Hand-over after the visit to an integrator who builds unstacking cells for packaging plants.

They need a three-station gripper head with soft, air-driven fingers for a pick-and-place gantry. It takes three lidded trays at once from neighbouring stacks, then the loose separating sheet under each, with suction cups. Hard jaws dent the trays. They will buy about 50 a year. Every site has its own tray and pitch, so their fitter sets the head there with hand tools.

- Trays: 0.5 kg each, 180 to 210 mm long, at least 75 mm deep. They are gripped by their ends, which face along the row.
- Sheets: up to 50 g, 180 to 260 mm long.
- Stack pitch: 300 to 330 mm. Rows may be incomplete, so any station must be able to sit out a pick.
- Duty: 15 picks a minute, two shifts, with the gantry lifting at up to 3 m/s². Worn fingers are changed on site.
- A stack may stand too high; each station must survive 200 N upwards.
- The carriage has two rows of four M8 screws pointing down, 45 mm apart in the row, with 305 mm between rows. It carries 25 kg, trays included.
- Height from carriage face to lowest point, fingers raised: 520 mm at most.
- The head comes off for cleaning. It must go back only one way round and within 0.5 mm. Its controls must be reachable while it hangs.
- Supply: air at 0.5 to 0.7 MPa, and 24 V DC at 1 A. The cell needs to know each station's finger position and whether a sheet is held.
- An emergency stop or power cut must not drop a tray.
- Dry hall, 5 to 40 °C, no washing down.

Cost aim: 5,000 euros, parts and assembly.

We have the usual automation builder's shop and suppliers: welding, sheet metal, printing, machining, coating, foundries, plastics and rubber moulders, profile, wiring and pneumatics dealers.

**Design reasoning**

**What the trays and sheets ask**

Lifting a tray at 3 m/s² takes 0.5 × (9.8 + 3) = 6.4 N. The sprung cups rest on the lid and push down with up to 2 × 2.1 N, so the fingers must hold 10.6 N. At an assumed friction of 0.6, each of two opposed fingers must press with 8.8 N.

The sheets may be longer than the trays. Fingers that always hung lowest would land on the sheet before the cups did. One of the two must move out of the way.

**Who moves: fingers, cups or plate**

| Choice | Taken | Rejected, and why |
|---|---|---|
| Clearing the sheet | Fingers drop past a fixed press plate | Fixed fingers strike a 260 mm sheet first |
| Drive | One cylinder per station | One shared cylinder cannot leave a station out, and ties the pitch |
| Guide | Twin-rod cylinder | A single rod needs separate guides against turning |
| Pitch | Stations slide on slotted rails | A drilled plate needs new holes for each site |
| Finger at rest | Moulded open | A straight one clears the tray by under 1 mm until vacuum opens it |

The stroke is 60 mm. Raised, the fingertips are 3 mm above the plate's underside and 10 mm above the cups' lips. Lowered, the housings are level with the plate's underside and the open fingers reach 57 mm below it. Straightened, they reach about 63 mm (an 82 mm radius through 44°), which stays above the sheet under a 75 mm tray. Slots in the cylinder's riser move this 5 mm up or 15 mm down; beyond 10 mm down, the raised tips hang below the cups' lips.

**Fitting the cylinder into 520 mm**

The cylinder passes through a bay in the saddle. Standing on the saddle it would be 54 mm higher. The middle one's cap would touch the top plate, and the carrier would need 54 mm of spacers. From carriage face to cup lips the head measures 342 + 128 = 470 mm.

The hangers are 170 mm high for the controls' sake. The top plate takes 10 mm and the controller 90 mm. The remaining 70 mm lets the cover lift over the regulator's knob, which needs 62 mm.

**Force in the stroke**

Two 20 mm bores at 0.5 MPa push with 2 × 314 × 0.5 = 314 N, and lift with 236 N once the 10 mm rods are deducted. Carrier and fingers weigh about 0.6 kg, so force does not set the bore; the twin rods do the guiding.

The carrier's load case is fingers landing on an obstacle at 0.7 MPa, 220 N each. Where its 36 × 6 mm section begins, 104 mm from the finger, that gives about 106 MPa. One finger caught alone doubles it to 212 MPa, still below the 276 MPa yield of 6061-T6. The cylinder's two 10 mm rods then bend at 440 × 120 / (2 × 98) = 270 MPa, so they are the weak spot in such a jam, to be tested. Stainless steel with the press plate's 205 MPa yield would stay bent: before release the cylinder needs rods of a confirmed higher yield, or a pressure regulator of its own, which the model lacks.

**A finger that opens by itself**

Each finger is hollow silicone with four thin folds behind a thicker gripping wall. Air at 100 kPa lengthens the folds and curls it inward. I estimate 11 N at the tip, to be tested. Two fingers then hold 2 × 11 × 0.6 = 13.2 N against 10.6 N.

Moulding it open costs some pressure, because the finger must straighten before it grips. The housing must therefore sit only 1 mm beyond the tray's end; further out, the force goes into bending. Slots in the carrier set this for work 176 to 216 mm long.

A slight vacuum opens the fingers quickly. A limiter holds it at −20 kPa, because fuller vacuum would drive them into the next station's. With 210 mm trays the housings sit at 118 mm and the backs at 146 mm from the station's middle. Rods between the saddles stop the pitch at 296 mm, which leaves 4 mm.

**Cups that follow the stack**

The lips stand 7 mm below the plate and the plungers give 7 mm, so the plate takes the overrun. A 0.5 mm restrictor in each cup limits the loss when its partner is uncovered. The near cup, at 115 mm, needs a 250 mm sheet. For shorter ones its holder moves to a second seat at 62 mm.

**Rails, posts and the 200 N stack**

With an outer station at 335 mm, 200 N acts 265 mm beyond the cheek. Two 30 × 30 profiles, each with a second moment of area of about 33,000 mm⁴, see 12 MPa and bend about 0.5 mm with both outer stations loaded; with the load at a press plate's outer end they see 17 MPa, or 34 MPa if one rail takes it all. The 3 mm press plate is worst off with all 200 N at one end, 80.5 mm beyond the posts. About 123 mm of width is left between the holes there, which gives 87 MPa if all of it carries. That end lies to one side of the plate's centre line; with only half the width carrying, it is 174 MPa against a yield of 205 MPa. Two clamping levers hold each saddle, so the pitch is set without tools.

**Material and process at 50 heads a year**

| Pieces | Material | Process | What it asks of the shape |
|---|---|---|---|
| Rails | 6063-T6 | Sawn profile, tapped | Standard slot |
| Frame plates, saddles, risers, carriers, manifold, controller | 6061-T6 | Milled | Rounded inner corners |
| Press plates, cup brackets | 304 | Laser, bent | Flat blanks, 3 mm bend radius |
| Posts, sleeves, pins, plungers | 303 | Turned | Round, few flats |
| Cup stems | Brass C360, nickel-plated | Turned | Bores from the ends |
| Fingers | Silicone | Moulded round a core | Core leaves through the root |

The cost aim settles the controller's box. A die-casting tool at an assumed 15,000 euros adds 300 euros to each of the first year's heads, so both halves are milled. The fingers justify a mould: 300 a year, in a shape that cannot be cut. Aluminium keeps the frame light; in steel the same plates would weigh nearly three times as much.

**Air that stays put when the current fails**

The cylinders have latching 5/2 valves with non-return valves at their inlets. The fingers' grip valve is closed at rest and traps their air. The cup ejectors suck until told to release. The price is that cylinders stay charged after the air is off, and working their valves before service can move a carrier onto a fitter's hand. Before the drawings are released, each cylinder needs a hand-operated vent between its non-return valve and its 5/2 valve, bleeding slowly because a raised carrier sinks as it empties. The model still lacks these vents. Where they go has to be worked out, because the near pair's inlet fittings stand only 5 mm apart, with a throttle above and below each. The relief valve's knob vents the fingers.

One release signal alone would leave idle cups sucking over a stack, and the cable has no core free for two more. So an ejector lets go only while the release signal and its own station's raise signal are both on. While the fingers are down, the cups therefore suck on the tray's lid too. At set-down the fingers open, then rise while the cups let go, and only then may the gantry lift. Holding the raise signal on a carrier that is already up moves nothing, and the valves' coils are bought for continuous duty.

A drilled manifold carries the regulator, finger valves and ejectors. Hoses leave downwards through the top plate: 6 mm to the fingers, 4 mm to the cups. Slack loops follow the stroke. Reed switches report both stroke ends, and a vacuum switch serves each station. One air hose and one 24-pin cable go to the gantry.

**Building it and taking it down**

The rails go on the far end bar, and the slot nuts slide in. The middle station follows, then the cheeks with their valves, the outer stations and the near end bar. Top plate and controller close the head.

The head rests on two ledges under the hangers and is held by four M8 screws from above. A 10 mm pin locates it. An 8 mm pin in a slot squares it, and the 10 mm pin cannot enter that slot. One hollow screw clamps and feeds each finger module, so a finger change starts there.

**Check against the brief**

| Target | Verdict |
|---|---|
| 0.5 kg at 3 m/s² | To be tested; estimate 13.2 N against 10.6 N |
| Trays 180–210 mm long, 75 mm deep | Met: 176–216 mm; 63 mm reach at the riser's normal height, 58 mm with it 5 mm up |
| Sheets | Length met on the near holder's inner seat: cup edge at 72 mm, sheet edge at 90 mm or more. On the outer seat the cup's edge is flush with a 250 mm sheet's, so how far sheets lie off centre must be measured first. Hold to be tested: both cups sit 36 mm off the centre line, so a sheet may droop |
| Pitch 300–330 mm | Met: 296–335 mm |
| Stations sit out | To be tested for trays with the riser set 5 mm up: own cylinder; the idle fingers share the air line, so they close too. Their tips then end only 60 − 58 = 2 mm above the plate's underside, less what the pressure stretches them; if they touch the lid, the riser's slots must be longer. At the riser's normal height their straightened tips reach 63 − 60 = 3 mm below the plate, where they can catch the lid. Met for sheets: release and the idle station's raise signal, held on together, keep its cups from sucking; 4 supply, 11 reporting and 9 control cores fill the cable's 24 |
| 15 picks a minute | To be tested; strokes and finger movements need about 1 s of 4 s |
| Two shifts | Finger life to be tested |
| Finger change on site | Missed for safety: hand tools do it, but a cylinder that is still charged can move the carrier onto the fitter's hand |
| 200 N per station | Met by calculation: up to 174 MPa in the press plate, which yields at 205 MPa |
| Carriage screws | Met: two rows of four M8 threads at 45 mm, 305 mm apart |
| 25 kg with trays | Estimate 16 + 1.5 kg; to be weighed |
| 520 mm height | Met: 470 mm, or 475 mm with the riser 15 mm down |
| Refit within 0.5 mm, one way | Met: pin play gives ±0.13 mm at the furthest finger |
| Controls reachable | Met: cover clears the knob by 8 mm |
| Air, 24 V at 1 A | Met: about 0.7 A |
| Position and sheet signals | Met; a sheet held by one cup alone may also read as held; to tell that apart, the switch would have to trip beyond the −60 kPa that one open cup leaves, not at −50 kPa |
| Stop or power cut | Valves hold the grip; leakage over time to be tested |
| Dry hall, 5–40 °C | Met by the materials: PU hose, among the most sensitive, takes about 60 °C. Ratings of the bought valves and sensors still to be checked |
| 5,000 euros | Not costed; milled boxes, standard profile and bought cylinders serve it, but parts and assembly hours must be priced before release |

The cup springs have nothing in hand at the ejector's limit of 88 kPa: 1.7 N against 19.3 mm² × 0.088 MPa = 1.7 N of pull, with both cups covered. They need more preload, and the extra push on the lid must be added to the 10.6 N that the fingers hold.

design.py (build123d, millimetres) builds the pieces and their assembly, and ends with product, the parts list, where each made piece names the folder of its shop programs. Its other words: bodies: what moves as one, the first standing still; joins: how the copies of a body hold; joints: a tree, each at 0 in the pose drawn; stops: copies that meet at the end of a range; springs: their two ends; order: each copy with the way it comes from, and how far; show: about six seconds of the product at work; stands: false if it is held, hung or bolted down; mounted: what a wall, door or bench holds; part_of: the larger machine; yearly: how many are made in a year; spec: the ratings, loads, sizes and flows of such a product; drives: what moves each axis; tools: tool points with their payload; harnesses: wires and cables with their ends, holds and runs, cut to length. Part 1 of 3:

FILE: design.py
"""Three-station gripper head with soft pneumatic fingers and suction cups."""

import itertools
import math

from build123d import *


# Frame. Heights count from the underside of the rails.
HANG_Z = 128  # from the cups' lips up to the rails
RAIL, RAIL_L, RAIL_X, RAIL_R = 30, 740, 75, 2
SLOT_W, SLOT_LIP, SLOT_ROOM, SLOT_SIDE, SLOT_DEEP = 8.2, 2.2, 16.5, 2.5, 9  # 30 series, slot 8
SLOT_NUT_L, SLOT_NUT_RIDGE = 20, 1.8
RAIL_CORE, RAIL_TAP, RAIL_VOID, RAIL_VOID_AT = 6.8, 20, 3.3, 11.5
FRAME_W = 2 * RAIL_X + RAIL
BAR_T, BAR_HOLE_D, BAR_HOLE_Z = 6, 2.5, 9
BAR_KEY = (SLOT_W - 0.15, 7, 3)  # enters a rail's upper and lower slot, and so sets the rails' gap
EDGE = 0.5  # chamfer on milled edges
CLEAR = {3: 3.4, 4: 4.5, 5: 5.5, 6: 6.6, 8: 9, 10: 10.5}
PITCH = {3: 0.5, 4: 0.7, 5: 0.8, 6: 1, 8: 1.25}
TAP_DRILL = {3: 2.5, 4: 3.3, 5: 4.2, 6: 5, 8: 6.8}
CAP_HEAD = {3: (5.5, 2.5), 4: (7, 3), 5: (8.5, 4), 6: (10, 5), 8: (13, 6)}  # ISO 4762: head, key
COUNTERBORE = {5: 10, 6: 11, 8: 15}
RELIEF = {4: (3.1, 1.2), 8: (6.3, 2.5)}  # neck, width
SINK = 2.24  # ISO 10642: head to thread
FINE = 1  # pitch of M7, M8 x 1 and M10 x 1
G18, G18_PITCH, G18_DRILL = 9.73, 0.907, 8.8  # G1/8

# Cheeks and top plate
CHEEK_Y, CHEEK_T, CHEEK_H = 70, 12, 142
CHEEK_FOOT, CHEEK_HEAD, CHEEK_NECK, CHEEK_FLARE = 12, 17, 114, 22
CHEEK_FOOT_R, CHEEK_NECK_R = 11, 10
CHEEK_WINDOW, CHEEK_SILL, WINDOW_R = (68, 98), 22, 6.5
CHEEK_SCREW_X, DRIVER_HOLE = 45, 7
TOP_Z, TOP_L, TOP_T, TOP_CORNER = RAIL + CHEEK_H, 288, 10, 4
DECK_Z = TOP_Z + TOP_T
HOSE_WINDOW, HOSE_WINDOW_AT = (46, 108), (-14, -1)
LEAD_HOLE, BARB_HOLE, LEAD_HOLE_AT = 13, 15, (32, 48)
HANDLE_X, HANDLE_Y, HANDLE_D, HANDLE_H, HANDLE_R = 79, 103, 12, 42, 18

# Carriage
HANGER_Y, HANGER_T = 160, 15
HANGER_H = 170  # the controller's cover lifts off under the gantry
HAND_WINDOW, HAND_WINDOW_Z = (110, 56), 119
HANGER_WINDOW, HANGER_WINDOW_AT = (48, 60), (24, 55)
HANGER_POCKET, HANGER_POCKET_AT, HANGER_POCKET_DEPTH = (46, 54), (-31, 58), 12  # lightens it from the inner face
HANGER_SCREWS = (-67.5, -22.5, 22.5, 67.5)
HANGER_SIDE_HOLES = (6, 51, 96)
LEDGE_D, LEDGE_T, LEDGE_SCREW_X, LEDGE_FRONT_HOLES = 60, 15, 72, (8.5, 34)
LEDGE_RECESS = 3
PIN_Y, PIN_D, PIN_PLAY, PIN_L, PIN_SHANK = 124, 10, 0.04, 24, LEDGE_T - 1
KEY_PIN_D, KEY_PIN_SLOT = 8, (10, 8.05)  # the far pin is thinner and stands in a slot: the head fits one way round
CLIP_D, CLIP_W, CLIP_T, CLIP_LINER, CLIP_SCREW, CLIP_END = 8, 12, 0.8, 1.5, 12.5, 18.5  # P-clips of the host's lines
CLIP_Z = CLIP_D / 2 + CLIP_LINER + CLIP_T
PIN_FLANGE, PIN_FLANGE_T, PIN_GRIP, PIN_GRIP_L, PIN_SCREW_X = 32, 5, 14, 17, 11.5
EYE, EYE_AT = (34, 20, 12), (-61, 186)
EYE_PLATE, EYE_PLATE_T, EYE_PLATE_AT = (46, 20), 4, (7, 4)
EYE_SCREW_X, EYE_SINK, EYE_PLATE_SCREWS = 12.5, 3.3, ((23, 9), (23, -1))

# Stations
STATION_PITCH = 305
SADDLE_L, SADDLE_T, SADDLE_R = 70, 12, 8
TONGUE_W, TONGUE_T = 2 * RAIL_X - RAIL - 0.4, 4
SADDLE_BAY, SADDLE_BAY_END, SADDLE_MOUTH, SADDLE_BAY_R, SADDLE_RELIEF = 90, 12, 84, 4.5, 3.5
GUIDE_PLAY, RISER_LAND = 0.1, 3  # the bay squares the riser, and the riser's lands square the cylinder
RISER_W, RISER_H, RISER_T, RISER_Z, RISER_R = SADDLE_BAY - GUIDE_PLAY, 45, 8, 22, 5
RISER_SLOT_X, RISER_SCREW_Z = 37, 36
RISER_SLOT = (31, 51)  # ends where the carrier's screws still clear the press plate
CYLINDER_SCREW_Z = (30, 61)
LEVER_L, LEVER_HUB, LEVER_COLLAR, LEVER_SEAT, LEVER_TOP, LEVER_TIP, LEVER_STUD = 63, 18, 12, 9, 25, 35, 20
LEVER_ANGLES = (42, 146, 45, 85, 45, 212)
LEVER_TURN = 60  # frees the clamp
STOP_TRAVEL = 18  # keeps the middle station off the valves
STOP_ROD_X, STOP_ROD_L, STOP_ROD_TAP, STOP_ROD_HOLE = -64, 240, 16, 7  # keeps the stations' fingers apart
WASHER_T = 1.6
POST_X, POST_Y, POST_D, POST_STUD, POST_TAP = 51, 27.5, 12, 16, 16
POST_FLATS, POST_FLAT_L, POST_FLAT_Z = 10, 10, 25
POST_HOLE, POST_SEAT = 8.4, 15  # close hole in the saddle, and the hard washer under it
POST_NUT_T, SLEEVE_D, SLEEVE_L, SLEEVE_TAP = 6.8, 13, 19, 10
PLATE_Z, PLATE_T, PLATE_W, PLATE_L, PLATE_R = -118, 3, 150, 216, 2
POST_TOP = RAIL - TONGUE_T - WASHER_T
POST_L = POST_TOP - (PLATE_Z + SLEEVE_L + POST_NUT_T)
NOTCH_X, NOTCH_Y = 23, 85
TAB_X, TAB_Y = -49, -103  # carries the near cup
PLATE_HOLE, PLATE_HOLE_Y, CUP_HOLE = 14, 22, 24

# Twin-rod cylinder
CYL_W, CYL_T, CYL_L, CYL_Z = 64, 25, 130, -12
BORE, ROD_D, ROD_X, STROKE = 20, 10, 14, 60
PISTON_Z, BORE_END = 106, 124
PORT_Z, GROOVE_X, GROOVE_Y = (121, 12), 26, 10.3
YOKE, YOKE_GAP, YOKE_SCREW_X = (62, 23, 10), 9, 23
CARRIER_W, CARRIER_L, CARRIER_T, CARRIER_R = 36, 276, 6, 5
CARRIER_Z = CYL_Z - YOKE_GAP - YOKE[2] - CARRIER_T
CARRIER_SLOT, CARRIER_SLOT_Y = (40, 13), 111  # each finger sets over 20 mm, clear of the plate

# Finger module
FINGER_Y = 120
HOUSING_W, HOUSING_T, HOUSING_H, HOUSING_R = 40, 24, 24, 6
KEY, KEY_H = (20, 12.8), 2  # runs in the carrier's slot
ROOT_W, ROOT_T, ROOT_R, ROOT_H, ROOT_WALL = 35, 19, 3.5, 16, 2.5
BEAD, BEAD_H, SQUEEZE, PLUG_H, PLUG_SCREW_X = 0.8, 3, 0.4, 14, 11
CLAMP, CLAMP_T, CLAMP_R = (30, 18), 4, 4
CONNECTOR_L, CONNECTOR_H = 30, 4
FINGER_T, FINGER_WALL = 28, 2
CURL_R, GRIP_Y = 82, 12  # arc of the gripping face; the finger is moulded open, and vacuum only shuts its grooves
FINGER_REACH = 28  # from the housing's middle to the back of the last fold, at the limiter's vacuum
FOLDS = ((7, 39.4), (16, 39.4), (25, 38.4), (34, 35.4))  # angle along the arc, width
FOLD_ANGLE, FOLD_R, FOLD_BACK_R, FOLD_FRONT_R = 7.2, 3.2, 12, 4.5
# Sections: angle, width, depth of the front and of the back behind the arc, front and back corner radius
GRIP_WALL = ((0.3, 37, 0.8, 7, 2.5, 2.5), (4, 40.5, 0, 7, 2.5, 2.5), (12, 41, 0, 7, 2.5, 2.5), (20, 40.6, 0, 7, 2.5, 2.5),
             (28, 39, 0, 7, 2.5, 2.5), (36, 35.5, 0, 6.5, 2.5, 2.5), (41, 31, 0, 5.5, 2, 2), (44, 27, 0.3, 4.5, 1.5, 1.5))
WRIST = ((0, 33, 3, 21, 3, 7), (5, 33, 3, 21, 3, 7))
NAIL = ((35, 31, 1.5, 22, 2, 7), (39, 29, 1.5, 17, 2, 6), (41.5, 27, 1.5, 10, 1.5, 3.5), (43.6, 24, 1.5, 4, 1, 1))
WRIST_ROOM = ((-1, 28.6, 5.5, 18.6, 1.5, 5), (7, 28.6, 5.5, 18.6, 1.5, 5))
NAIL_ROOM = ((33.5, 22, 3.8, 13.5, 1.5, 5), (38, 21, 3.8, 10.5, 1.5, 4))
NECKS, NECK_FRONT, NECK_BACK, NECK_R = (30.4, 29.4, 26.6), 5.4, 16, 6  # between the folds: widths, depths, corner radius
NECK_FLOOR, GROOVE_R = 3.5, 0.9  # gripping wall under a neck; round floor of the grooves
DIMPLE_L, DIMPLE_R, DIMPLE_AT = 19, 5, (41.5, 17)  # hollow in the back of the tip; angle and depth of its centre
RIDGES, RIDGE_R = ((22, 34), (26, 33), (30, 32), (34, 30), (38, 27), (42, 23)), 1.2  # angle, length
KNUCKLE, CURL = (0, 6, -35), 52  # where the finger bends, and how far

# Suction cups. They lift a separating sheet of up to 50 g; the fingers carry the work.
CUP_X, CUP_Y, CUP_D, CUP_TRAVEL = -36, (-115, 62), 20, 7
INNER_SEAT_Y = -CUP_Y[1]  # the near cup's holder moves here for sheets under 250 mm
NOZZLE = 0.5  # an uncovered cup draws only 2 l/min, and leaves the other at -60 kPa
STEM_D, STEM_Z, STEM_THREAD = 10, -103, 22
STEM_L, STEM_NECKS = 71, (15, 0)  # the near head has a long neck; the far one lies under the Y piece at the riser's lowest
STEM_BORE, STEM_GUIDE, STEM_TAP, FEED_HOLE, FEED_Z = 6, 12, 9, 3, 28
PLUNGER_D, PLUNGER_PLAY, PLUNGER_HEAD, PLUNGER_HEAD_L, PLUNGER_STUD, PLUNGER_BORE = 5, 0.04, 5.8, 3, 4.6, 1.5
PLUNGER_ROOM, PLUNGER_ROOM_L, PLUNGER_SOCKET = 2.5, 19, 3
STEM_HEAD, STEM_HEAD_THREAD, STEM_HEAD_STUD, STEM_HEAD_REACH = 11, 7, 7, 24
SPRING_D, SPRING_WIRE, SPRING_COILS, SPRING_FREE = 5.5, 0.4, 30, 79  # keeps the plunger out against the vacuum in the stem
SPRING_L = STEM_L - STEM_HEAD_STUD - STEM_GUIDE - PLUNGER_HEAD_L
SHEET_T, BEND_R, BRACKET_W = 3, 3, 22
ARM_Z, ARM_BACK, ARM_REACH, ARM_LEG = -95, 13, 12, 15
FOOT_L, FOOT_H, FOOT_SCREW_X = 17, 24, 12
BRACKET_SCREW_Y, BRACKET_SCREW_Z, BRACKET_SLOT = 5.5, -104, 3
BANJO_L, BANJO_TILT, BANJO_REACH, BANJO_GRIP = 10, 50, 17, 0.16
BAND_W, BAND_T, BAND_LUG, BAND_TURN = 9, 1.2, 6, 65  # the clamp above each banjo

# Valves and fittings
VALVE, VALVE_X, VALVE_Z = (27, 18, 43), 60.5, 126
VALVE_SCREW_X, VALVE_SCREW_Z, VALVE_PORT_Z, VALVE_EXHAUST_Z = -9.5, 7.5, 8, 15
FITTING_H, ELBOW_H, ELBOW_REACH = 19, 9.5, 19
REDUCER_AT, REDUCER_TILT, REDUCER_L, REDUCER_D = (-152, 38), 40, 32, 11.8
Y_PIECE_AT, Y_PIECE_L, Y_PIECE_D, Y_PIECE_LUG = (-38, 0, 8), 40, 12, (6, 10)

BOX_W, BOX_D, BOX_R, BASE_H, COVER_H = 176, 120, 2, 40, 50
BOX_WALL, BOX_FLOOR, BOX_CORNER, BOX_INNER_R, BOX_SCREW = 4, 6, 14, 8.5, (81, 53)
COVER_SINK, COVER_ROOF = 15, 3
FLOOR_SCREWS = [(x, y) for x in (-79, 79) for y in (0, 19)]
MANIFOLD_X, MANIFOLD_Y, MANIFOLD_T = (-54, 20), (-40, 54), 24
MANIFOLD_SCREWS = ((-48, -30), (-48, 44), (15, -20), (15, 36))
SUPPLY_X, VACUUM_X, FINGER_AIR_X, LINK_X = 0, -14, -28, -42
GALLERY_Z, GALLERY_L, LINK_Z, PORT_D = 16, 87, 6, 3.2
CUP_ROWS, FINGER_ROWS = (-30, 28, 44), (-11, 9)
SUPPLY_OUTLETS = (CUP_ROWS[0], FINGER_ROWS[0], CUP_ROWS[2])
UNIT, UNIT_X, UNIT_SCREW_X = (37, 15, 29), -2.5, (-7.5, 12)
BLOCK, BLOCK_X, BLOCK_SCREW = (31, 18, 29), -38, (-36, 6)
BOARD, BOARD_T, BOARD_X, BOARD_HOLE, BOARD_SCREW, STANDOFF_H = (56, 80), 1.6, 54, 3.2, (24, 36), 8
SOCKET_AT, SOCKET_HOLE, SOCKET_THREAD, COUPLING, SOCKET_PITCH = (-25, 26), 18.2, 18, 16, 0.75  # M16 connector, IEC 61076-2-106
HOST_PLUG_H, HOST_PLUG_REACH = 23, 34
GROMMET_AT, GROMMET_HOLE = (26, 30), 7
INLET_HOLE, INLET_H, INLET_REACH, INLET_TILT, VENT_HOLE = 17, 22, 23.5, 25, 15
KNOB_X, KNOB_D, KNOB_PROUD, KNOB_HOLE = 2, 13, 12, 14  # the regulator's knob stands through the cover

LOW = (Align.CENTER, Align.CENTER, Align.MIN)
HIGH = (Align.CENTER, Align.CENTER, Align.MAX)
SIDES = (-1, 1)


def corners(x, y):
    return [(i * x, j * y) for j in SIDES for i in SIDES]


def facing(at, way):
    """A place whose z points along way."""
    return Plane(at, z_dir=way).location


def tapped(places, d, depth):
    """Blind tapped holes, drilled three pitches deeper; each place's z points out of the metal."""
    with Locations(*places):
        Cylinder(d / 2, depth, align=HIGH, mode=Mode.SUBTRACT)
        Cylinder(TAP_DRILL[d] / 2, depth + 3 * PITCH[d], align=HIGH, mode=Mode.SUBTRACT)


def relief(d):
    """The groove in which a stud's thread ends, under a shoulder at z = 0."""
    neck, width = RELIEF[d]
    with BuildSketch() as groove:
        Circle(d)
        Circle(neck / 2, mode=Mode.SUBTRACT)
    extrude(groove.sketch, -width, mode=Mode.SUBTRACT)


def hexagon(flats, z, height):
    with BuildPart(mode=Mode.PRIVATE) as prism:
        with BuildSketch(Plane.XY.offset(z)):
            RegularPolygon(flats / 2, 6, major_radius=False)
        extrude(amount=height)
    return prism.part


# ---------------------------------------------------------------- frame


def rail_section():
    face, half = RAIL / 2, SLOT_ROOM / 2
    floor = half - (SLOT_DEEP - SLOT_LIP - SLOT_SIDE)
    flank = [(floor, face - SLOT_DEEP), (half, face - SLOT_LIP - SLOT_SIDE), (half, face - SLOT_LIP), (SLOT_W / 2, face - SLOT_LIP), (SLOT_W / 2, face)]
    with BuildSketch() as section:
        RectangleRounded(RAIL, RAIL, RAIL_R)
        with PolarLocations(0, 4):
            Polygon(*flank, *[(-x, y) for x, y in flank[::-1]], align=None, mode=Mode.SUBTRACT)
        Circle(RAIL_CORE / 2, mode=Mode.SUBTRACT)
        with Locations(*corners(RAIL_VOID_AT, RAIL_VOID_AT)):
            Circle(RAIL_VOID / 2, mode=Mode.SUBTRACT)
    return section.sketch


def make_rail():
    section = Plane.XZ * rail_section()
    with BuildPart() as rail:
        extrude(section, RAIL_L / 2, both=True)
        with Locations(*[facing((0, s * RAIL_L / 2, 0), (0, s, 0)) for s in SIDES]):
            Hole(4, RAIL_TAP)
    return rail.part


def make_end_bar():
    with BuildPart() as bar:
        Box(FRAME_W, RAIL, BAR_T, align=LOW)
        with Locations(*corners(RAIL_X, (RAIL - BAR_KEY[1]) / 2)):
            Box(*BAR_KEY, align=HIGH)
        chamfer(bar.edges().group_by(Axis.Z)[0] + bar.edges().group_by(Axis.Z)[-1], EDGE)
        with Locations(*[(s * RAIL_X, 0) for s in SIDES]):
            Hole(CLEAR[8] / 2)
            with Locations((0, BAR_HOLE_Z)):
                Hole(BAR_HOLE_D / 2)
    return bar.part


VALVE_HOLES = [(x, VALVE_Z - RAIL + y) for x, y in corners(VALVE_X + VALVE_SCREW_X, VALVE_SCREW_Z)]


def make_cheek():
    """Lies on the face that takes the valves, the foot along x."""
    half, neck, head = FRAME_W / 2, CHEEK_NECK / 2, CHEEK_H - CHEEK_HEAD
    side = [(half, 0), (half, CHEEK_FOOT), (neck, CHEEK_FOOT), (neck, head - CHEEK_FLARE), (half, head), (half, CHEEK_H)]
    with BuildPart() as cheek:
        with BuildSketch() as outline:
            Polygon(*side, *[(-x, y) for x, y in side[::-1]], align=None)
            for y, radius in ((CHEEK_FOOT, CHEEK_FOOT_R), (head - CHEEK_FLARE, CHEEK_NECK_R)):
                fillet([v for v in outline.vertices() if math.dist((abs(v.X), v.Y), (neck, y)) < 0.01], radius)
            with Locations((0, CHEEK_SILL + CHEEK_WINDOW[1] / 2)):
                RectangleRounded(*CHEEK_WINDOW, WINDOW_R, mode=Mode.SUBTRACT)
        extrude(amount=CHEEK_T)
        chamfer(cheek.edges().group_by(Axis.Z)[0] + cheek.edges().group_by(Axis.Z)[-1], EDGE)
        with Locations(*[facing((s * RAIL_X, CHEEK_FOOT, CHEEK_T / 2), (0, 1, 0)) for s in SIDES]):
            Hole(CLEAR[6] / 2, CHEEK_FOOT)
        with Locations(*[facing((s * RAIL_X, CHEEK_H, CHEEK_T / 2), (0, 1, 0)) for s in SIDES]):
            Hole(DRIVER_HOLE / 2, CHEEK_HEAD + CHEEK_FLARE)  # lets a straight driver reach the foot screws
        with Locations((STOP_ROD_X, SADDLE_T / 2)):
            Hole(STOP_ROD_HOLE / 2)
        tapped([facing((s * CHEEK_SCREW_X, CHEEK_H, CHEEK_T / 2), (0, 1, 0)) for s in SIDES], 6, 15)
        tapped([facing((x, y, 0), (0, 0, -1)) for x, y in VALVE_HOLES], 3, 8)
    return cheek.part


def make_top_plate():
    with BuildPart() as plate:
        with BuildSketch() as outline:
            Rectangle(FRAME_W, TOP_L)
            chamfer(outline.vertices(), TOP_CORNER)
            with Locations(HOSE_WINDOW_AT):
                RectangleRounded(*HOSE_WINDOW, WINDOW_R, mode=Mode.SUBTRACT)
            with Locations((0, PIN_Y)):
                SlotOverall(*KEY_PIN_SLOT, rotation=90, mode=Mode.SUBTRACT)
        extrude(amount=TOP_T)
        chamfer(plate.edges().group_by(Axis.Z)[0] + plate.edges().group_by(Axis.Z)[-1], EDGE)
        with Locations(*[(x, y, TOP_T) for x, y in corners(CHEEK_SCREW_X, CHEEK_Y)]):
            CounterBoreHole(CLEAR[6] / 2, COUNTERBORE[6] / 2, 6)
        with Locations(*[facing((x, y, 0), (0, 0, -1)) for x, y in corners(HANDLE_X, HANDLE_Y)]):
            CounterBoreHole(CLEAR[6] / 2, COUNTERBORE[6] / 2, 6)
        for places, d in ((corners(LEDGE_SCREW_X, PIN_Y), CLEAR[8]), ([(0, -PIN_Y)], PIN_D), (FLOOR_SCREWS, 4), ([LEAD_HOLE_AT], BARB_HOLE)):
            with Locations(*places):
                Hole(d / 2)
    return plate.part


def make_ledge():
    """Its outer edge lies on y = 0."""
    pin_y = HANGER_Y - PIN_Y
    with BuildPart() as ledge:
        Box(FRAME_W, LEDGE_D, LEDGE_T, align=(Align.CENTER, Align.MIN, Align.MIN))
        chamfer(ledge.edges().group_by(Axis.Z)[0] + ledge.edges().group_by(Axis.Z)[-1], EDGE)
        with Locations(*[facing((x, HANGER_T / 2, 0), (0, 0, -1)) for x in HANGER_SCREWS]):
            CounterBoreHole(CLEAR[6] / 2, COUNTERBORE[6] / 2, 7)
        with Locations(*[facing((s * LEDGE_SCREW_X, pin_y, 0), (0, 0, -1)) for s in SIDES]):
            CounterBoreHole(4, COUNTERBORE[8] / 2, LEDGE_RECESS)  # M8; the screws come from above
        with Locations((0, pin_y)):
            Hole(PIN_D / 2)
        tapped([facing((s * PIN_SCREW_X, pin_y, 0), (0, 0, -1)) for s in SIDES], 4, 9)
        tapped([facing((x, 0, LEDGE_T / 2), (0, -1, 0)) for x in LEDGE_FRONT_HOLES], 8, 12)
    return ledge.part


EYE_HOLES = [(EYE_AT[0] + x, EYE_AT[1] - TOP_Z + y) for x, y in EYE_PLATE_SCREWS]


def make_hanger():
    """Lies on its inner face, the lower edge along x."""
    with BuildPart() as hanger:
        with BuildSketch():
            Rectangle(FRAME_W, HANGER_H, align=(Align.CENTER, Align.MIN))
            with Locations(HANGER_WINDOW_AT):
                RectangleRounded(*HANGER_WINDOW, WINDOW_R, mode=Mode.SUBTRACT)
            with Locations((0, HAND_WINDOW_Z)):
                RectangleRounded(*HAND_WINDOW, WINDOW_R, mode=Mode.SUBTRACT)
        extrude(amount=HANGER_T)
        with BuildSketch():
            with Locations(HANGER_POCKET_AT):
                RectangleRounded(*HANGER_POCKET, WINDOW_R)
        extrude(amount=HANGER_POCKET_DEPTH, mode=Mode.SUBTRACT)
        chamfer(hanger.edges().group_by(Axis.Z)[0] + hanger.edges().group_by(Axis.Z)[-1], EDGE)
        tapped([facing((x, 0, HANGER_T / 2), (0, -1, 0)) for x in HANGER_SCREWS], 6, 14)
        tapped([facing((x, HANGER_H, HANGER_T / 2), (0, 1, 0)) for x in HANGER_SCREWS], 8, 16)  # to the gantry
        tapped([facing((s * FRAME_W / 2, y, HANGER_T / 2), (s, 0, 0)) for s in SIDES for y in HANGER_SIDE_HOLES], 5, 10)
        tapped([Pos(x, y, HANGER_T) for x, y in EYE_HOLES], 4, 9.5)
    return hanger.part


def make_locating_pin(tip=PIN_D):
    with BuildPart() as pin:
        Cylinder((PIN_D - PIN_PLAY) / 2, PIN_SHANK, align=LOW)
        Cylinder((tip - PIN_PLAY) / 2, PIN_L, align=LOW)
        Cylinder(PIN_FLANGE / 2, PIN_FLANGE_T, align=HIGH)
        Cylinder(PIN_GRIP / 2, PIN_FLANGE_T + PIN_GRIP_L, align=HIGH)
        chamfer(pin.edges().group_by(Axis.Z)[0] + pin.edges().group_by(Axis.Z)[-1], 1)
        with Locations(*[(s * PIN_SCREW_X, 0) for s in SIDES]):
            Hole(CLEAR[4] / 2)
    return pin.part


def make_key_pin():
    return make_locating_pin(KEY_PIN_D)


def make_sensor_plate():
    with BuildPart() as plate:
        with BuildSketch():
            with Locations(EYE_PLATE_AT):
                RectangleRounded(*EYE_PLATE, 2)
            with Locations(*EYE_PLATE_SCREWS):
                SlotCenterToCenter(4, CLEAR[4], mode=Mode.SUBTRACT)
        extrude(amount=EYE_PLATE_T)
        with Locations(*[(s * EYE_SCREW_X, 0) for s in SIDES]):
            Hole(1.5)
    return plate.part


# ---------------------------------------------------------------- station


BAY_WALL = -CYL_T / 2 - RISER_T


def make_saddle():
    """Bears on the rails at z = 0; the cylinder stands in its bay."""
    with BuildPart() as saddle:
        with BuildSketch():
            RectangleRounded(FRAME_W, SADDLE_L, SADDLE_R)
        extrude(amount=SADDLE_T)
        Box(TONGUE_W, SADDLE_L, TONGUE_T, align=HIGH)
        with BuildSketch():
            with Locations((0, BAY_WALL)):
                RectangleRounded(SADDLE_BAY, SADDLE_BAY_END - BAY_WALL, SADDLE_BAY_R, align=(Align.CENTER, Align.MIN))
            with Locations((0, BAY_WALL + SADDLE_RELIEF)):
                SlotCenterToCenter(SADDLE_BAY, 2 * SADDLE_RELIEF)
            Rectangle(SADDLE_MOUTH, SADDLE_L, align=(Align.CENTER, Align.MIN))
        extrude(amount=SADDLE_T, both=True, mode=Mode.SUBTRACT)
        chamfer(saddle.edges().group_by(Axis.Z)[-1], EDGE)
        with Locations(*corners(POST_X, POST_Y)):
            Hole(POST_HOLE / 2)
        with Locations(*[(s * RAIL_X, 0) for s in SIDES]):
            Hole(CLEAR[6] / 2)
        with Locations(*[facing((s * RISER_SLOT_X, -SADDLE_L / 2, RISER_SCREW_Z - RAIL), (0, -1, 0)) for s in SIDES]):
            Hole(2.5, SADDLE_L / 2)
        tapped([facing((STOP_ROD_X, SADDLE_L / 2, SADDLE_T / 2), (0, 1, 0))], 6, STOP_ROD_TAP)
    return saddle.part


def make_riser():
    """The cylinder lies on z = 0, between two lands; the slots set the fingers 5 mm higher or 15 mm lower."""
    with BuildPart() as riser:
        with BuildSketch(Plane.XY.offset(-RISER_LAND)) as outline:
            Rectangle(RISER_W, RISER_H, align=(Align.CENTER, Align.MIN))
            fillet(outline.vertices().group_by(Axis.Y)[-1], RISER_R)
            fillet(outline.vertices().group_by(Axis.Y)[0], 1)
            with Locations(*[(s * RISER_SLOT_X, sum(RISER_SLOT) / 2 - RISER_Z) for s in SIDES]):
                SlotCenterToCenter(RISER_SLOT[1] - RISER_SLOT[0], CLEAR[5], rotation=90, mode=Mode.SUBTRACT)
        extrude(amount=RISER_LAND + RISER_T)
        Box(CYL_W + GUIDE_PLAY, RISER_H, RISER_LAND, align=(Align.CENTER, Align.MIN, Align.MAX), mode=Mode.SUBTRACT)
        chamfer(riser.faces().sort_by(Axis.Z)[-1].outer_wire().edges(), EDGE)
        chamfer([edge for land in riser.faces().group_by(Axis.Z)[0] for edge in land.outer_wire().edges()], EDGE)
        with Locations(*[(0, z - RISER_Z) for z in CYLINDER_SCREW_Z]):
            Hole(2.5)
    return riser.part


def make_carrier():
    with BuildPart() as carrier:
        with BuildSketch() as outline:
            Rectangle(CARRIER_W, CARRIER_L)
            Rectangle(*YOKE[:2])
            fillet(outline.vertices(), CARRIER_R)
            with Locations(*[(0, s * CARRIER_SLOT_Y) for s in SIDES]):
                SlotOverall(*CARRIER_SLOT, rotation=90, mode=Mode.SUBTRACT)
        extrude(amount=CARRIER_T)
        chamfer(carrier.edges().group_by(Axis.Z)[0] + carrier.edges().group_by(Axis.Z)[-1], EDGE)
        with Locations(*[(s * YOKE_SCREW_X, 0) for s in SIDES]):
            Hole(CLEAR[5] / 2)
    return carrier.part


def make_post():
    """Stands on its shoulder; the M8 stud points down."""
    with BuildPart() as post:
        Cylinder(POST_D / 2, POST_L, align=LOW)
        chamfer(post.edges().filter_by(GeomType.CIRCLE), EDGE)
        Cylinder(4, POST_STUD, align=HIGH)
        relief(8)
        chamfer(post.edges().group_by(Axis.Z)[0], 1)
        with Locations(*[(s * (POST_FLATS + POST_D) / 2, 0, POST_FLAT_Z) for s in SIDES]):
            Box(POST_D, POST_D, POST_FLAT_L, mode=Mode.SUBTRACT)
        tapped([Pos(0, 0, POST_L)], 8, POST_TAP)
    return post.part


def make_post_sleeve():
    """Screws up and down the post's stud to level the plate by up to 1 mm."""
    with BuildPart() as sleeve:
        Cylinder(SLEEVE_D / 2, SLEEVE_L, align=LOW)
        chamfer(sleeve.edges().filter_by(GeomType.CIRCLE), EDGE)
        Hole(2)
        with Locations((0, 0, SLEEVE_L)):
            Hole(4, SLEEVE_TAP)
            Hole(TAP_DRILL[8] / 2, SLEEVE_TAP + 2)
    return sleeve.part


def bracket_places():
    """Axis of each cup in its station; x points to the bracket's foot."""
    return [Pos(CUP_X, y) * Rot(0, 0, turn) for y, turn in zip(CUP_Y, (90, 0))]


def foot_holes(*places):
    return [tuple((place * Pos(ARM_REACH + FOOT_SCREW_X, s * BRACKET_SCREW_Y)).position)[:2] for place in places for s in SIDES]


FOOT_HOLES = foot_holes(*bracket_places())


def make_press_plate():
    x, y = PLATE_W / 2, PLATE_L / 2
    with BuildPart() as plate:
        with BuildSketch() as outline:
            Polygon((x, -y), (x, y), (NOTCH_X, y), (NOTCH_X, NOTCH_Y), (-x, NOTCH_Y), (-x, -NOTCH_Y), (TAB_X, -NOTCH_Y), (TAB_X, TAB_Y),
                    (-NOTCH_X, TAB_Y), (-NOTCH_X, -NOTCH_Y), (NOTCH_X, -NOTCH_Y), (NOTCH_X, -y), align=None)
            fillet(outline.vertices(), PLATE_R)
            with Locations(*[(0, s * PLATE_HOLE_Y) for s in SIDES]):
                Circle(PLATE_HOLE / 2, mode=Mode.SUBTRACT)
            with Locations((CUP_X, CUP_Y[1]), (CUP_X, INNER_SEAT_Y)):
                Circle(CUP_HOLE / 2, mode=Mode.SUBTRACT)
        extrude(amount=PLATE_T)
        with Locations(*[facing((x, y, 0), (0, 0, -1)) for x, y in corners(POST_X, POST_Y)]):
            CounterSinkHole(CLEAR[4] / 2, SINK * 2, counter_sink_angle=90)
        with Locations(*[facing((x, y, 0), (0, 0, -1)) for x, y in FOOT_HOLES + foot_holes(Pos(CUP_X, INNER_SEAT_Y))]):
            CounterSinkHole(CLEAR[3] / 2, SINK * 1.5, counter_sink_angle=90)
    return plate.part


def angle_strip(flat, leg):
    """A bent strip with its heel on the y axis: one leg along +x, the other along +z."""
    with BuildPart() as strip:
        with BuildSketch(Plane.XZ) as section:
            Polygon((0, 0), (flat, 0), (flat, SHEET_T), (SHEET_T, SHEET_T), (SHEET_T, leg), (0, leg), align=None)
            fillet(section.vertices().sort_by_distance((SHEET_T, SHEET_T, 0))[0], BEND_R)
            fillet(section.vertices().sort_by_distance((0, 0, 0))[0], BEND_R + SHEET_T)
        extrude(amount=BRACKET_W / 2, both=True)
    return strip.part


def make_cup_foot():
    strip = angle_strip(FOOT_L, FOOT_H)
    with BuildPart() as foot:
        add(strip)
        with Locations(*[(FOOT_SCREW_X, s * BRACKET_SCREW_Y) for s in SIDES]):
            Hole(1.5)
        with BuildSketch(Plane.YZ):
            with Locations(*[(s * BRACKET_SCREW_Y, BRACKET_SCREW_Z - PLATE_Z + BRACKET_SLOT / 2) for s in SIDES]):
                SlotCenterToCenter(BRACKET_SLOT, CLEAR[3], rotation=90)
        extrude(amount=SHEET_T, mode=Mode.SUBTRACT)
    return foot.part


def make_cup_arm():
    """Lies upside down."""
    strip = angle_strip(ARM_REACH + ARM_BACK, ARM_LEG + SHEET_T)
    with BuildPart() as arm:
        add(strip)
        with Locations((ARM_REACH, 0)):
            Hole(CLEAR[10] / 2)
        with Locations(*[facing((0, s * BRACKET_SCREW_Y, ARM_Z + SHEET_T - BRACKET_SCREW_Z), (-1, 0, 0)) for s in SIDES]):
            Hole(1.5, SHEET_T)
    return arm.part


def make_cup_stem():
    """M10 x 1 outside at the foot, M7 inside at the head."""
    with BuildPart() as stem:
        Cylinder(STEM_D / 2, STEM_L, align=LOW)
        chamfer(stem.edges().group_by(Axis.Z)[0], 0.7)
        chamfer(stem.edges().group_by(Axis.Z)[-1], EDGE)  # leads the banjo's O-rings on
        Hole(PLUNGER_D / 2)
        with Locations((0, 0, STEM_L)):
            Hole(STEM_BORE / 2, STEM_L - STEM_GUIDE)
            Hole(STEM_HEAD_THREAD / 2, STEM_TAP)
    return stem.part


def make_feed_stem():
    """A cup stem with a cross hole under the banjo."""
    plain = make_cup_stem()
    with BuildPart() as stem:
        add(plain)
        with Locations(facing((STEM_D / 2, 0, FEED_Z), (1, 0, 0))):
            Hole(FEED_HOLE / 2, STEM_D / 2)
    return stem.part


def make_plunger():
    """The cup's shoulder lies on z = 0. A key through the open stem holds the socket in its head while the nipple is tightened."""
    with BuildPart() as plunger:
        Cylinder((PLUNGER_D - PLUNGER_PLAY) / 2, CUP_TRAVEL + STEM_GUIDE, align=LOW)
        with Locations((0, 0, CUP_TRAVEL + STEM_GUIDE)):
            Cylinder(PLUNGER_HEAD / 2, PLUNGER_HEAD_L, align=LOW)
        Cylinder(2, PLUNGER_STUD, align=HIGH)
        relief(4)
        chamfer(plunger.edges().group_by(Axis.Z)[0], EDGE)
        Hole(PLUNGER_BORE / 2)
        with Locations((0, 0, CUP_TRAVEL + STEM_GUIDE + PLUNGER_HEAD_L)):
            Hole(PLUNGER_ROOM / 2, PLUNGER_ROOM_L)
        add(hexagon(PLUNGER_ROOM, CUP_TRAVEL + STEM_GUIDE + PLUNGER_HEAD_L, -PLUNGER_SOCKET), mode=Mode.SUBTRACT)
    return plunger.part


def make_cup_spring():
    return make_ring(SPRING_D - 2 * SPRING_WIRE, SPRING_D, SPRING_L)


# ---------------------------------------------------------------- finger module
# Its origin is the middle of the housing's top; it grips toward +y.
# Silicone of 60 Shore A. Each module is set so that its housing passes the work's end by 1 mm.

CURL_AXIS = Axis((0, GRIP_Y - CURL_R, -HOUSING_H), (-1, 0, 0))


def across_finger(angle):
    a = math.radians(angle)
    return Plane((0, GRIP_Y - CURL_R * (1 - math.cos(a)), -HOUSING_H - CURL_R * math.sin(a)), x_dir=(1, 0, 0), z_dir=(0, math.sin(a), math.cos(a)))


def finger_section(angle, width, front, back, front_r, back_r):
    with BuildSketch(across_finger(angle)) as section:
        with Locations((0, -(front + back) / 2)):
            Rectangle(width, back - front)
        fillet(section.vertices().group_by(Axis.Y)[0], back_r)
        fillet(section.vertices().group_by(Axis.Y)[-1], front_r)
    return section.sketch


def finger_loft(rows):
    sections = [finger_section(*row) for row in rows]
    with BuildPart() as body:
        loft(sections)
    return body.part


def finger_fold(angle, width, wall):
    """One fold of the bellows; with a wall, the air inside it."""
    half = FOLD_ANGLE / 2 - math.degrees(wall / (CURL_R - FINGER_T + 2 * FINGER_WALL))
    section = finger_section(angle - half, width - 2 * wall, 1 + 1.6 * wall, FINGER_T - wall, FOLD_FRONT_R - wall, FOLD_BACK_R - wall)
    with BuildPart() as fold:
        revolve(section, CURL_AXIS, 2 * half)
        flanks = fold.faces().filter_by(GeomType.PLANE).sort_by(SortBy.AREA)[-2:]
        fillet([edge for flank in flanks for edge in flank.edges()], FOLD_R - wall)
    return fold.part


def finger_neck(k, wall):
    """The web from one fold to the next; with a wall, the air inside it."""
    start, end = FOLDS[k][0], FOLDS[k + 1][0]
    section = finger_section(start, NECKS[k] - 2 * wall, NECK_FLOOR if wall else NECK_FRONT, NECK_BACK - wall, 1.5, NECK_R - wall)
    with BuildPart() as neck:
        revolve(section, CURL_AXIS, end - start)
    return neck.part


def finger_bellows(wall):
    bodies = [finger_fold(angle, width, wall) for angle, width in FOLDS] + [finger_neck(k, wall) for k in range(len(NECKS))]
    with BuildPart() as bellows:
        add(bodies)
        if not wall:
            fillet([edge for flank in bellows.faces() for root in flank.inner_wires() for edge in root.edges()], GROOVE_R)
    return bellows.part


def finger_nail():
    plain = finger_loft(NAIL)
    with BuildPart() as nail:
        add(plain)
        with BuildPart(mode=Mode.SUBTRACT) as dimple:
            with Locations(across_finger(DIMPLE_AT[0]).location * Pos(0, -DIMPLE_AT[1])):
                Cylinder(DIMPLE_R, DIMPLE_L, rotation=(0, 90, 0))
            fillet(dimple.edges().filter_by(GeomType.CIRCLE), DIMPLE_R - 0.5)
    return nail.part


def root_outline(inset):
    return ROOT_W - 2 * inset, ROOT_T - 2 * inset, max(ROOT_R - inset, 1.5)


def finger_outside():
    bodies = [finger_loft(GRIP_WALL), finger_loft(WRIST), finger_nail(), finger_bellows(0)]
    with BuildPart() as outside:
        with BuildSketch(Plane.XY.offset(ROOT_H - HOUSING_H)):
            RectangleRounded(*root_outline(0))
        extrude(amount=-ROOT_H - 1)
        for angle, length in RIDGES:
            with Locations(across_finger(angle).location * Pos(0, -RIDGE_R / 2)):
                Cylinder(RIDGE_R, length, rotation=(0, 90, 0))
        add(bodies)
    return outside.part


def finger_inside():
    bodies = [finger_loft(WRIST_ROOM), finger_loft(NAIL_ROOM), finger_bellows(FINGER_WALL)]
    with BuildPart() as inside:
        with BuildSketch(Plane.XY.offset(ROOT_H - HOUSING_H)):
            RectangleRounded(*root_outline(ROOT_WALL + BEAD))
        extrude(amount=-BEAD_H)
        with BuildSketch(Plane.XY.offset(ROOT_H - HOUSING_H - BEAD_H)):
            RectangleRounded(*root_outline(ROOT_WALL))
        extrude(amount=BEAD_H - ROOT_H + 0.5)
        add(bodies)
    return inside.part


def make_finger():
    outside, inside = finger_outside(), finger_inside()
    with BuildPart() as finger:
        add(outside)
        add(inside, mode=Mode.SUBTRACT)
    return finger.part


def make_finger_housing():
    with BuildPart() as housing:
        with BuildSketch():
            RectangleRounded(HOUSING_W, HOUSING_T, HOUSING_R)
        extrude(amount=-HOUSING_H)
        with BuildSketch():
            SlotOverall(*KEY, rotation=90)
        extrude(amount=KEY_H)
        with BuildSketch(Plane.XY.offset(-HOUSING_H)):
            RectangleRounded(*root_outline(0))
        extrude(amount=ROOT_H, mode=Mode.SUBTRACT)
        chamfer(housing.edges().group_by(Axis.Z)[0], EDGE)
        Hole(CLEAR[10] / 2)
        with Locations(*[(s * PLUG_SCREW_X, 0) for s in SIDES]):
            CounterSinkHole(CLEAR[3] / 2, SINK * 1.5, counter_sink_angle=90)
    return housing.part


def make_root_plug():
    """Hangs from z = 0. It squeezes the finger's root against the housing, and its shoulder holds the bead."""
    with BuildPart() as plug:
        with BuildSketch():
            RectangleRounded(*root_outline(ROOT_WALL + BEAD - SQUEEZE))
        extrude(amount=-BEAD_H)
        with BuildSketch(Plane.XY.offset(-BEAD_H)):
            RectangleRounded(*root_outline(ROOT_WALL - SQUEEZE))
        extrude(amount=BEAD_H - PLUG_H)
        chamfer(plug.edges().group_by(Axis.Z)[0], EDGE)
        Hole(5)  # M10 x 1
        tapped([Pos(s * PLUG_SCREW_X, 0) for s in SIDES], 3, 9.5)
    return plug.part


def make_clamp_block():
    with BuildPart() as block:
        with BuildSketch():
            RectangleRounded(*CLAMP, CLAMP_R)
            Circle(CLEAR[10] / 2, mode=Mode.SUBTRACT)
        extrude(amount=CLAMP_T)
    return block.part


# ---------------------------------------------------------------- controller


def box_room():
    with BuildSketch() as room:
        Rectangle(BOX_W - 2 * BOX_WALL, BOX_D - 2 * BOX_WALL)
        chamfer(room.vertices(), BOX_CORNER)
        fillet(room.vertices(), BOX_INNER_R)
    return room.sketch


def box_half(height, floor):
    """A tray with its floor on z = 0."""
    room = Pos(0, 0, floor) * box_room()
    with BuildPart() as tray:
        with BuildSketch():
            RectangleRounded(BOX_W, BOX_D, BOX_R)
        extrude(amount=height)
        chamfer(tray.edges().group_by(Axis.Z)[0] + tray.edges().group_by(Axis.Z)[-1], EDGE)
        extrude(room, height, dir=(0, 0, 1), mode=Mode.SUBTRACT)
    return tray.part


BOARD_SCREWS = [(BOARD_X + x, y) for x, y in corners(*BOARD_SCREW)]
SOCKET_SEAT = Plane((-BOX_W / 2, *SOCKET_AT), x_dir=(0, 1, 0), z_dir=(-1, 0, 0)).location
WALL_HOLES = [(SOCKET_SEAT, SOCKET_HOLE), (facing((GROMMET_AT[0], -BOX_D / 2, GROMMET_AT[1]), (0, -1, 0)), GROMMET_HOLE),
              *[(facing((x, BOX_D / 2, BOX_FLOOR + GALLERY_Z), (0, 1, 0)), d) for x, d in ((SUPPLY_X, INLET_HOLE), (FINGER_AIR_X, VENT_HOLE))]]


def make_controller_base():
    tray = box_half(BASE_H, BOX_FLOOR)
    with BuildPart() as base:
        add(tray)
        with BuildSketch():
            with Locations(HOSE_WINDOW_AT):
                RectangleRounded(*HOSE_WINDOW, WINDOW_R)
        extrude(amount=BOX_FLOOR, mode=Mode.SUBTRACT)
        for places, d in ((FLOOR_SCREWS, CLEAR[4]), (BOARD_SCREWS, 3), ([LEAD_HOLE_AT], LEAD_HOLE)):
            with Locations(*places):
                Hole(d / 2, BOX_FLOOR)
        with Locations(*[facing((x, y, 0), (0, 0, -1)) for x, y in MANIFOLD_SCREWS]):
            CounterSinkHole(CLEAR[4] / 2, SINK * 2, BOX_FLOOR, 90)
        tapped([Pos(x, y, BASE_H) for x, y in corners(*BOX_SCREW)], 5, 12)
        for place, d in WALL_HOLES:
            with Locations(place):
                Hole(d / 2, BOX_WALL)
    return base.part


def make_controller_cover():
    """Lies on its roof."""
    tray = box_half(COVER_H, COVER_ROOF)
    with BuildPart() as cover:
        add(tray)
        with Locations(*[facing((x, y, 0), (0, 0, -1)) for x, y in corners(*BOX_SCREW)]):
            CounterBoreHole(CLEAR[5] / 2, COUNTERBORE[5] / 2, COVER_SINK)
        with Locations((-KNOB_X, FINGER_ROWS[0])):
            Hole(KNOB_HOLE / 2)
    return cover.part


OUTLETS = [(SUPPLY_X, y) for y in SUPPLY_OUTLETS] + [(FINGER_AIR_X, y) for y in CUP_ROWS]
VACUUM_OUTLETS = [(VACUUM_X, y) for y in CUP_ROWS]
GALLERY_PORTS = [(SUPPLY_X, y) for y in CUP_ROWS + FINGER_ROWS] + [(FINGER_AIR_X, y) for y in FINGER_ROWS] + VACUUM_OUTLETS
SENSOR_PORT, LIMITER_PORT = [(FINGER_AIR_X, y) for y in CUP_ROWS[:2]]
LINK_PORTS = [(x, y) for x in (VACUUM_X, LINK_X) for y in FINGER_ROWS]
UNIT_SCREWS = [(x, y) for y in CUP_ROWS + FINGER_ROWS for x in UNIT_SCREW_X] + [(BLOCK_SCREW[0], y + s * BLOCK_SCREW[1]) for y in FINGER_ROWS for s in SIDES]


def make_manifold():
    """A supply gallery and a finger gallery run along y; links below them lead from regulator to grip valve, and from the 3/2 valve to the ejector."""
    with BuildPart() as manifold:
        with Locations((MANIFOLD_X[0], MANIFOLD_Y[0])):
            Box(MANIFOLD_X[1] - MANIFOLD_X[0], MANIFOLD_Y[1] - MANIFOLD_Y[0], MANIFOLD_T, align=Align.MIN)
        with Locations(*[facing((x, MANIFOLD_Y[1], GALLERY_Z), (0, 1, 0)) for x in (SUPPLY_X, FINGER_AIR_X)]):
            Hole(G18_DRILL / 2, GALLERY_L)
            Hole(G18 / 2, 7.5)
        with Locations(*[facing((MANIFOLD_X[0], y, LINK_Z), (-1, 0, 0)) for y in FINGER_ROWS]):
            Hole(TAP_DRILL[5] / 2, VACUUM_X - MANIFOLD_X[0] + PORT_D / 2)
            Hole(2.5, 7)
        with Locations(*OUTLETS, *VACUUM_OUTLETS):
            Hole(TAP_DRILL[5] / 2, GALLERY_Z)
            Hole(2.5, 6)
        with Locations((*SENSOR_PORT, MANIFOLD_T), (*LIMITER_PORT, MANIFOLD_T)):
            Hole(TAP_DRILL[5] / 2, MANIFOLD_T - GALLERY_Z)
            Hole(2.5, 6)
        for ports, z in ((GALLERY_PORTS, GALLERY_Z), (LINK_PORTS, LINK_Z)):
            with Locations(*[(x, y, MANIFOLD_T) for x, y in ports]):
                Hole(PORT_D / 2, MANIFOLD_T - z)
        tapped([Pos(x, y, MANIFOLD_T) for x, y in UNIT_SCREWS], 3, 7)
        tapped([facing((x, y, 0), (0, 0, -1)) for x, y in MANIFOLD_SCREWS], 4, 8)
    return manifold.part


def make_board():
    with BuildPart() as board:
        Box(*BOARD, BOARD_T, align=LOW)
        with Locations(*corners(*BOARD_SCREW)):
            Hole(BOARD_HOLE / 2)
    return board.part


# ---------------------------------------------------------------- standard parts


def make_cap_screw(d, length):
    head, key = CAP_HEAD[d]
    with BuildPart() as screw:
        Cylinder(head / 2, d, align=LOW)
        Cylinder(d / 2, length, align=HIGH)
        chamfer(screw.edges().group_by(Axis.Z)[0] + screw.edges().group_by(Axis.Z)[-1], d / 10)
        add(hexagon(key, 0.45 * d, d), mode=Mode.SUBTRACT)
    return screw.part


def make_sunk_screw(d, length):
    with BuildPart() as screw:
        Cone(d / 2, SINK * d / 2, (SINK - 1) * d / 2, align=HIGH)
        Cylinder(d / 2, length, align=HIGH)
        chamfer(screw.edges().group_by(Axis.Z)[0], d / 10)
        add(hexagon((d + 1) / 2, -0.44 * d, d), mode=Mode.SUBTRACT)
    return screw.part


def make_button_screw(d, length):
    with BuildPart() as screw:
        Cylinder(0.95 * d, 0.55 * d, align=LOW)
        fillet(screw.edges().group_by(Axis.Z)[-1], 0.48 * d)
        Cylinder(d / 2, length, align=HIGH)
        add(hexagon((d + 1) / 2, 0.22 * d, d), mode=Mode.SUBTRACT)
    return screw.part


def make_screw_plug(d, length):
    with BuildPart() as plug:
        Cylinder(d / 2, length, align=HIGH)
        add(hexagon(d / 2, -length / 2, length), mode=Mode.SUBTRACT)
    return plug.part


def make_nut(d, flats, height):
    with BuildPart() as nut:
        Cylinder(0.6 * flats, height, align=LOW)
        chamfer(nut.edges().filter_by(GeomType.CIRCLE), 0.08 * flats)
        add(hexagon(flats, 0, height), mode=Mode.INTERSECT)
        Hole(d / 2)
    return nut.part


def make_ring(bore, outside, height):
    with BuildPart() as ring:
        Cylinder(outside / 2, height, align=LOW)
        Hole(bore / 2)
    return ring.part


def make_stop_rod():
    with BuildPart() as rod:
        Cylinder(3, STOP_ROD_L, align=HIGH)
        chamfer(rod.edges().group_by(Axis.Z)[0], 0.6)
    return rod.part


def make_slot_nut():
    """Its shoulders lie on z = 0; the slot runs along y."""
    flank = [(5.3, -4.5), (7.8, -2), (7.8, 0), (3.9, 0), (3.9, SLOT_NUT_RIDGE)]
    with BuildPart() as nut:
        with BuildSketch(Plane.XZ):
            Polygon(*flank, *[(-x, z) for x, z in flank[::-1]], align=None)
        extrude(amount=SLOT_NUT_L / 2, both=True)
        Hole(3)
    return nut.part


def make_standoff():
    with BuildPart() as standoff:
        add(hexagon(5.5, 0, STANDOFF_H))
        Cylinder(1.5, 5, align=HIGH)
        with Locations((0, 0, STANDOFF_H)):
            Hole(1.5, 6)
    return standoff.part


def make_handle():
    with BuildPart() as handle:
        with BuildLine(Plane.XZ) as bow:
            FilletPolyline((-HANDLE_X, 0), (-HANDLE_X, HANDLE_H), (HANDLE_X, HANDLE_H), (HANDLE_X, 0), radius=HANDLE_R)
        with BuildSketch():
            with Locations((-HANDLE_X, 0)):
                Circle(HANDLE_D / 2)
        sweep(path=bow.line)
        with Locations(*[(s * HANDLE_X, 0) for s in SIDES]):
            Hole(3, 15)
    return handle.part


def make_lever_stud():
    with BuildPart() as stud:
        Cylinder(LEVER_COLLAR / 2, LEVER_SEAT + 6, align=LOW)
        Cylinder(3, LEVER_STUD, align=HIGH)
        Cylinder(2.5, LEVER_TOP, align=LOW)
        with Locations((0, 0, LEVER_TOP)):
            Cylinder(4, 5, align=LOW)
        chamfer(stud.edges().group_by(Axis.Z)[0] + stud.edges().group_by(Axis.Z)[-1], EDGE)
        add(hexagon(4, LEVER_TOP + 2, 3), mode=Mode.SUBTRACT)
    return stud.part

def make_lever_handle():
    with BuildPart() as handle:
        for x, z, width, height in ((0, LEVER_TOP - 7.5, 11, 13), (LEVER_L / 3, LEVER_TOP - 1, 9, 9.5), (LEVER_L, LEVER_TIP, 10, 6.5)):
            with BuildSketch(Plane((x, 0, z), x_dir=(0, 1, 0), z_dir=(1, 0, 0))):
                RectangleRounded(width, height, 2.5)
        loft()
        fillet(handle.faces().sort_by(Axis.X)[-1].edges(), 2)
        with BuildSketch(Plane.XZ) as hub:
            Polygon((0, LEVER_SEAT), (LEVER_HUB / 2, LEVER_SEAT), (LEVER_HUB / 2 - 1.2, LEVER_TOP), (0, LEVER_TOP), align=None)
            fillet(hub.vertices().group_by(Axis.Y)[-1].sort_by(Axis.X)[-1], 2)
        revolve(axis=Axis.Z)
        Cylinder(LEVER_COLLAR / 2 + 0.05, LEVER_SEAT + 6, align=LOW, mode=Mode.SUBTRACT)
        Cylinder(2.55, LEVER_TOP, align=LOW, mode=Mode.SUBTRACT)
        with Locations((0, 0, LEVER_TOP)):
            Cylinder(4.2, 5, align=LOW, mode=Mode.SUBTRACT)
    return handle.part


# ---------------------------------------------------------------- bought air parts


def make_cylinder_barrel():
    """Stands on its rod end; the ports face +x."""
    with BuildPart() as barrel:
        with BuildSketch():
            RectangleRounded(CYL_W, CYL_T, 1.5)
            with Locations(*[(s * 13, -CYL_T / 2) for s in SIDES]):
                Rectangle(11, 2, mode=Mode.SUBTRACT)
            with Locations(*[(s * GROOVE_X, GROOVE_Y) for s in SIDES]):
                Circle(2, mode=Mode.SUBTRACT)
                Rectangle(3, 4, align=(Align.CENTER, Align.MIN), mode=Mode.SUBTRACT)
        extrude(amount=CYL_L)
        with Locations(*[(s * ROD_X, 0, PISTON_Z - STROKE) for s in SIDES]):
            Cylinder(BORE / 2, BORE_END - PISTON_Z + STROKE, align=LOW, mode=Mode.SUBTRACT)
            Cylinder(ROD_D / 2 + 2, PISTON_Z - STROKE, align=HIGH, mode=Mode.SUBTRACT)
        with Locations(*[facing((CYL_W / 2, 0, z), (1, 0, 0)) for z in PORT_Z]):
            Hole(2.5, 6)
        with Locations(*[(2, 0, z) for z in (PORT_Z[0], PISTON_Z - STROKE + 1.5)]):
            Cylinder(1, CYL_W - 12, rotation=(0, 90, 0), mode=Mode.SUBTRACT)
        with Locations((CYL_W / 2 - 5, 0, PORT_Z[1])):
            Cylinder(1.3, PISTON_Z - STROKE + 3 - PORT_Z[1], align=LOW, mode=Mode.SUBTRACT)
        with Locations(*[facing((0, CYL_T / 2, z - CYL_Z), (0, 1, 0)) for z in CYLINDER_SCREW_Z]):
            CounterBoreHole(CLEAR[5] / 2, 4.5, 7.5)
        with Locations(facing((-CYL_W / 2, Y_PIECE_LUG[0], Y_PIECE_AT[2] + Y_PIECE_LUG[1] - CYL_Z), (-1, 0, 0))):
            Hole(1.5, 8)
    return barrel.part


def make_cylinder_rods():
    """Both rods with their pistons, the end plate and its stop bolt."""
    with BuildPart() as rods:
        with Locations((0, 0, -YOKE_GAP)):
            Box(*YOKE, align=HIGH)
            chamfer(rods.edges().filter_by(Axis.Z), 1)
            Cylinder(3, YOKE_GAP - 0.5, align=LOW)
        add(hexagon(9, 2 - YOKE_GAP, 4))
        with Locations(*[(s * ROD_X, 0, -YOKE_GAP) for s in SIDES]):
            Cylinder(ROD_D / 2 - 0.02, YOKE_GAP + BORE_END, align=LOW)
        for z, d, length in ((0, BORE - 0.2, 2), (2, BORE - 5, 3), (5, BORE - 0.2, 2), (7, BORE - 5, 3), (10, BORE - 0.2, 2)):
            with Locations(*[(s * ROD_X, 0, PISTON_Z + z) for s in SIDES]):
                Cylinder(d / 2, length, align=LOW)
        with Locations(*[(s * YOKE_SCREW_X, 0, -YOKE_GAP) for s in SIDES]):
            Cylinder(2.5, YOKE[2], align=HIGH, mode=Mode.SUBTRACT)
        with Locations(*[facing((x, y, -YOKE_GAP - YOKE[2] / 2), (0, y, 0)) for x, y in corners(24, YOKE[1] / 2)]):
            Hole(2, 6)
        with Locations(*[facing((s * YOKE[0] / 2, 0, -YOKE_GAP - YOKE[2] / 2), (s, 0, 0)) for s in SIDES]):
            Hole(1.5, 3)
    return rods.part


def make_reed_switch():
    with BuildPart() as switch:
        Cylinder(2, 22)
        with Locations((0, 0, 8)):
            Box(2.9, 5, 6, align=(Align.CENTER, Align.MIN, Align.CENTER))
    return switch.part


def push_in(place, tube, body, depth):
    """The body and release collar of a push-in port, depth long behind its mouth at place."""
    with Locations(place):
        Cylinder(body / 2 - 0.5, 1.2, align=HIGH)
        Cylinder(tube / 2 + 1, 3, align=HIGH)
    with Locations(place * Pos(0, 0, -2.5)):
        Cylinder(body / 2, depth - 2.5, align=HIGH)
    with Locations(place):
        Cylinder(tube / 2, min(depth - 2, 13), align=HIGH, mode=Mode.SUBTRACT)


def make_fitting(thread, tube, flats):
    with BuildPart() as fitting:
        add(hexagon(flats, 0, 9))
        Cylinder(thread / 2, 4 if thread == 5 else 6, align=HIGH)
        push_in(Pos(0, 0, FITTING_H), tube, flats - 0.5, FITTING_H)
        Hole(thread / 4)
    return fitting.part


INLET_PORT = facing((INLET_REACH, 0, INLET_H), (1, 0, 0))


def make_air_inlet():
    with BuildPart() as inlet:
        add(hexagon(14, 0, 12))
        Cylinder(G18 / 2, 6, align=HIGH)
        Cylinder(6.5, INLET_H + 7.5, align=LOW)
        fillet(inlet.edges().group_by(Axis.Z)[-1], 2)
        with Locations(INLET_PORT):
            Cylinder(5, INLET_REACH, align=HIGH)
        push_in(INLET_PORT, 8, 14, INLET_REACH - 7.5)
        Hole(2.8, INLET_H + 3)
        with Locations(INLET_PORT):
            Hole(2.7, INLET_REACH)
    return inlet.part


def make_relief_valve():
    """Its knob is pulled to vent the fingers by hand."""
    with BuildPart() as valve:
        add(hexagon(12, 0, 11))
        Cylinder(G18 / 2, 6, align=HIGH)
        Cylinder(1.5, 15, align=LOW)
        with Locations((0, 0, 15)):
            Cylinder(4.5, 3, align=LOW)
        chamfer(valve.edges().group_by(Axis.Z)[-1], EDGE)
        Hole(2, 6)
    return valve.part


def make_vacuum_limiter():
    """Lets air into the finger line, so that the spread fingers keep off those of the next station. Body, lock nut and setting cap"""
    with BuildPart() as limiter:
        add(hexagon(10, 0, 10))
        Cylinder(2.5, 4, align=HIGH)
        Cylinder(3, 16, align=LOW)
        add(hexagon(8, 10, 2.5))
        with Locations((0, 0, 16)):
            Cylinder(4.5, 6, align=LOW)
        chamfer(limiter.edges().group_by(Axis.Z)[-1], EDGE)
        Hole(1.25, 4)
    return limiter.part


def make_exhaust_throttle():
    """Body, sintered silencer, lock nut, and the needle with its slotted head."""
    with BuildPart() as throttle:
        add(hexagon(12, 0, 5))
        Cylinder(G18 / 2, 6, align=HIGH)
        Cylinder(5, 12, align=LOW)
        add(hexagon(7, 12, 2.5))
        Cylinder(2, 18, align=LOW)
        with Locations((0, 0, 18)):
            Cylinder(3.5, 4, align=LOW)
        with Locations((0, 0, 22)):
            Box(1, 7, 1.2, align=HIGH, mode=Mode.SUBTRACT)
        Hole(2.2, 6)
    return throttle.part
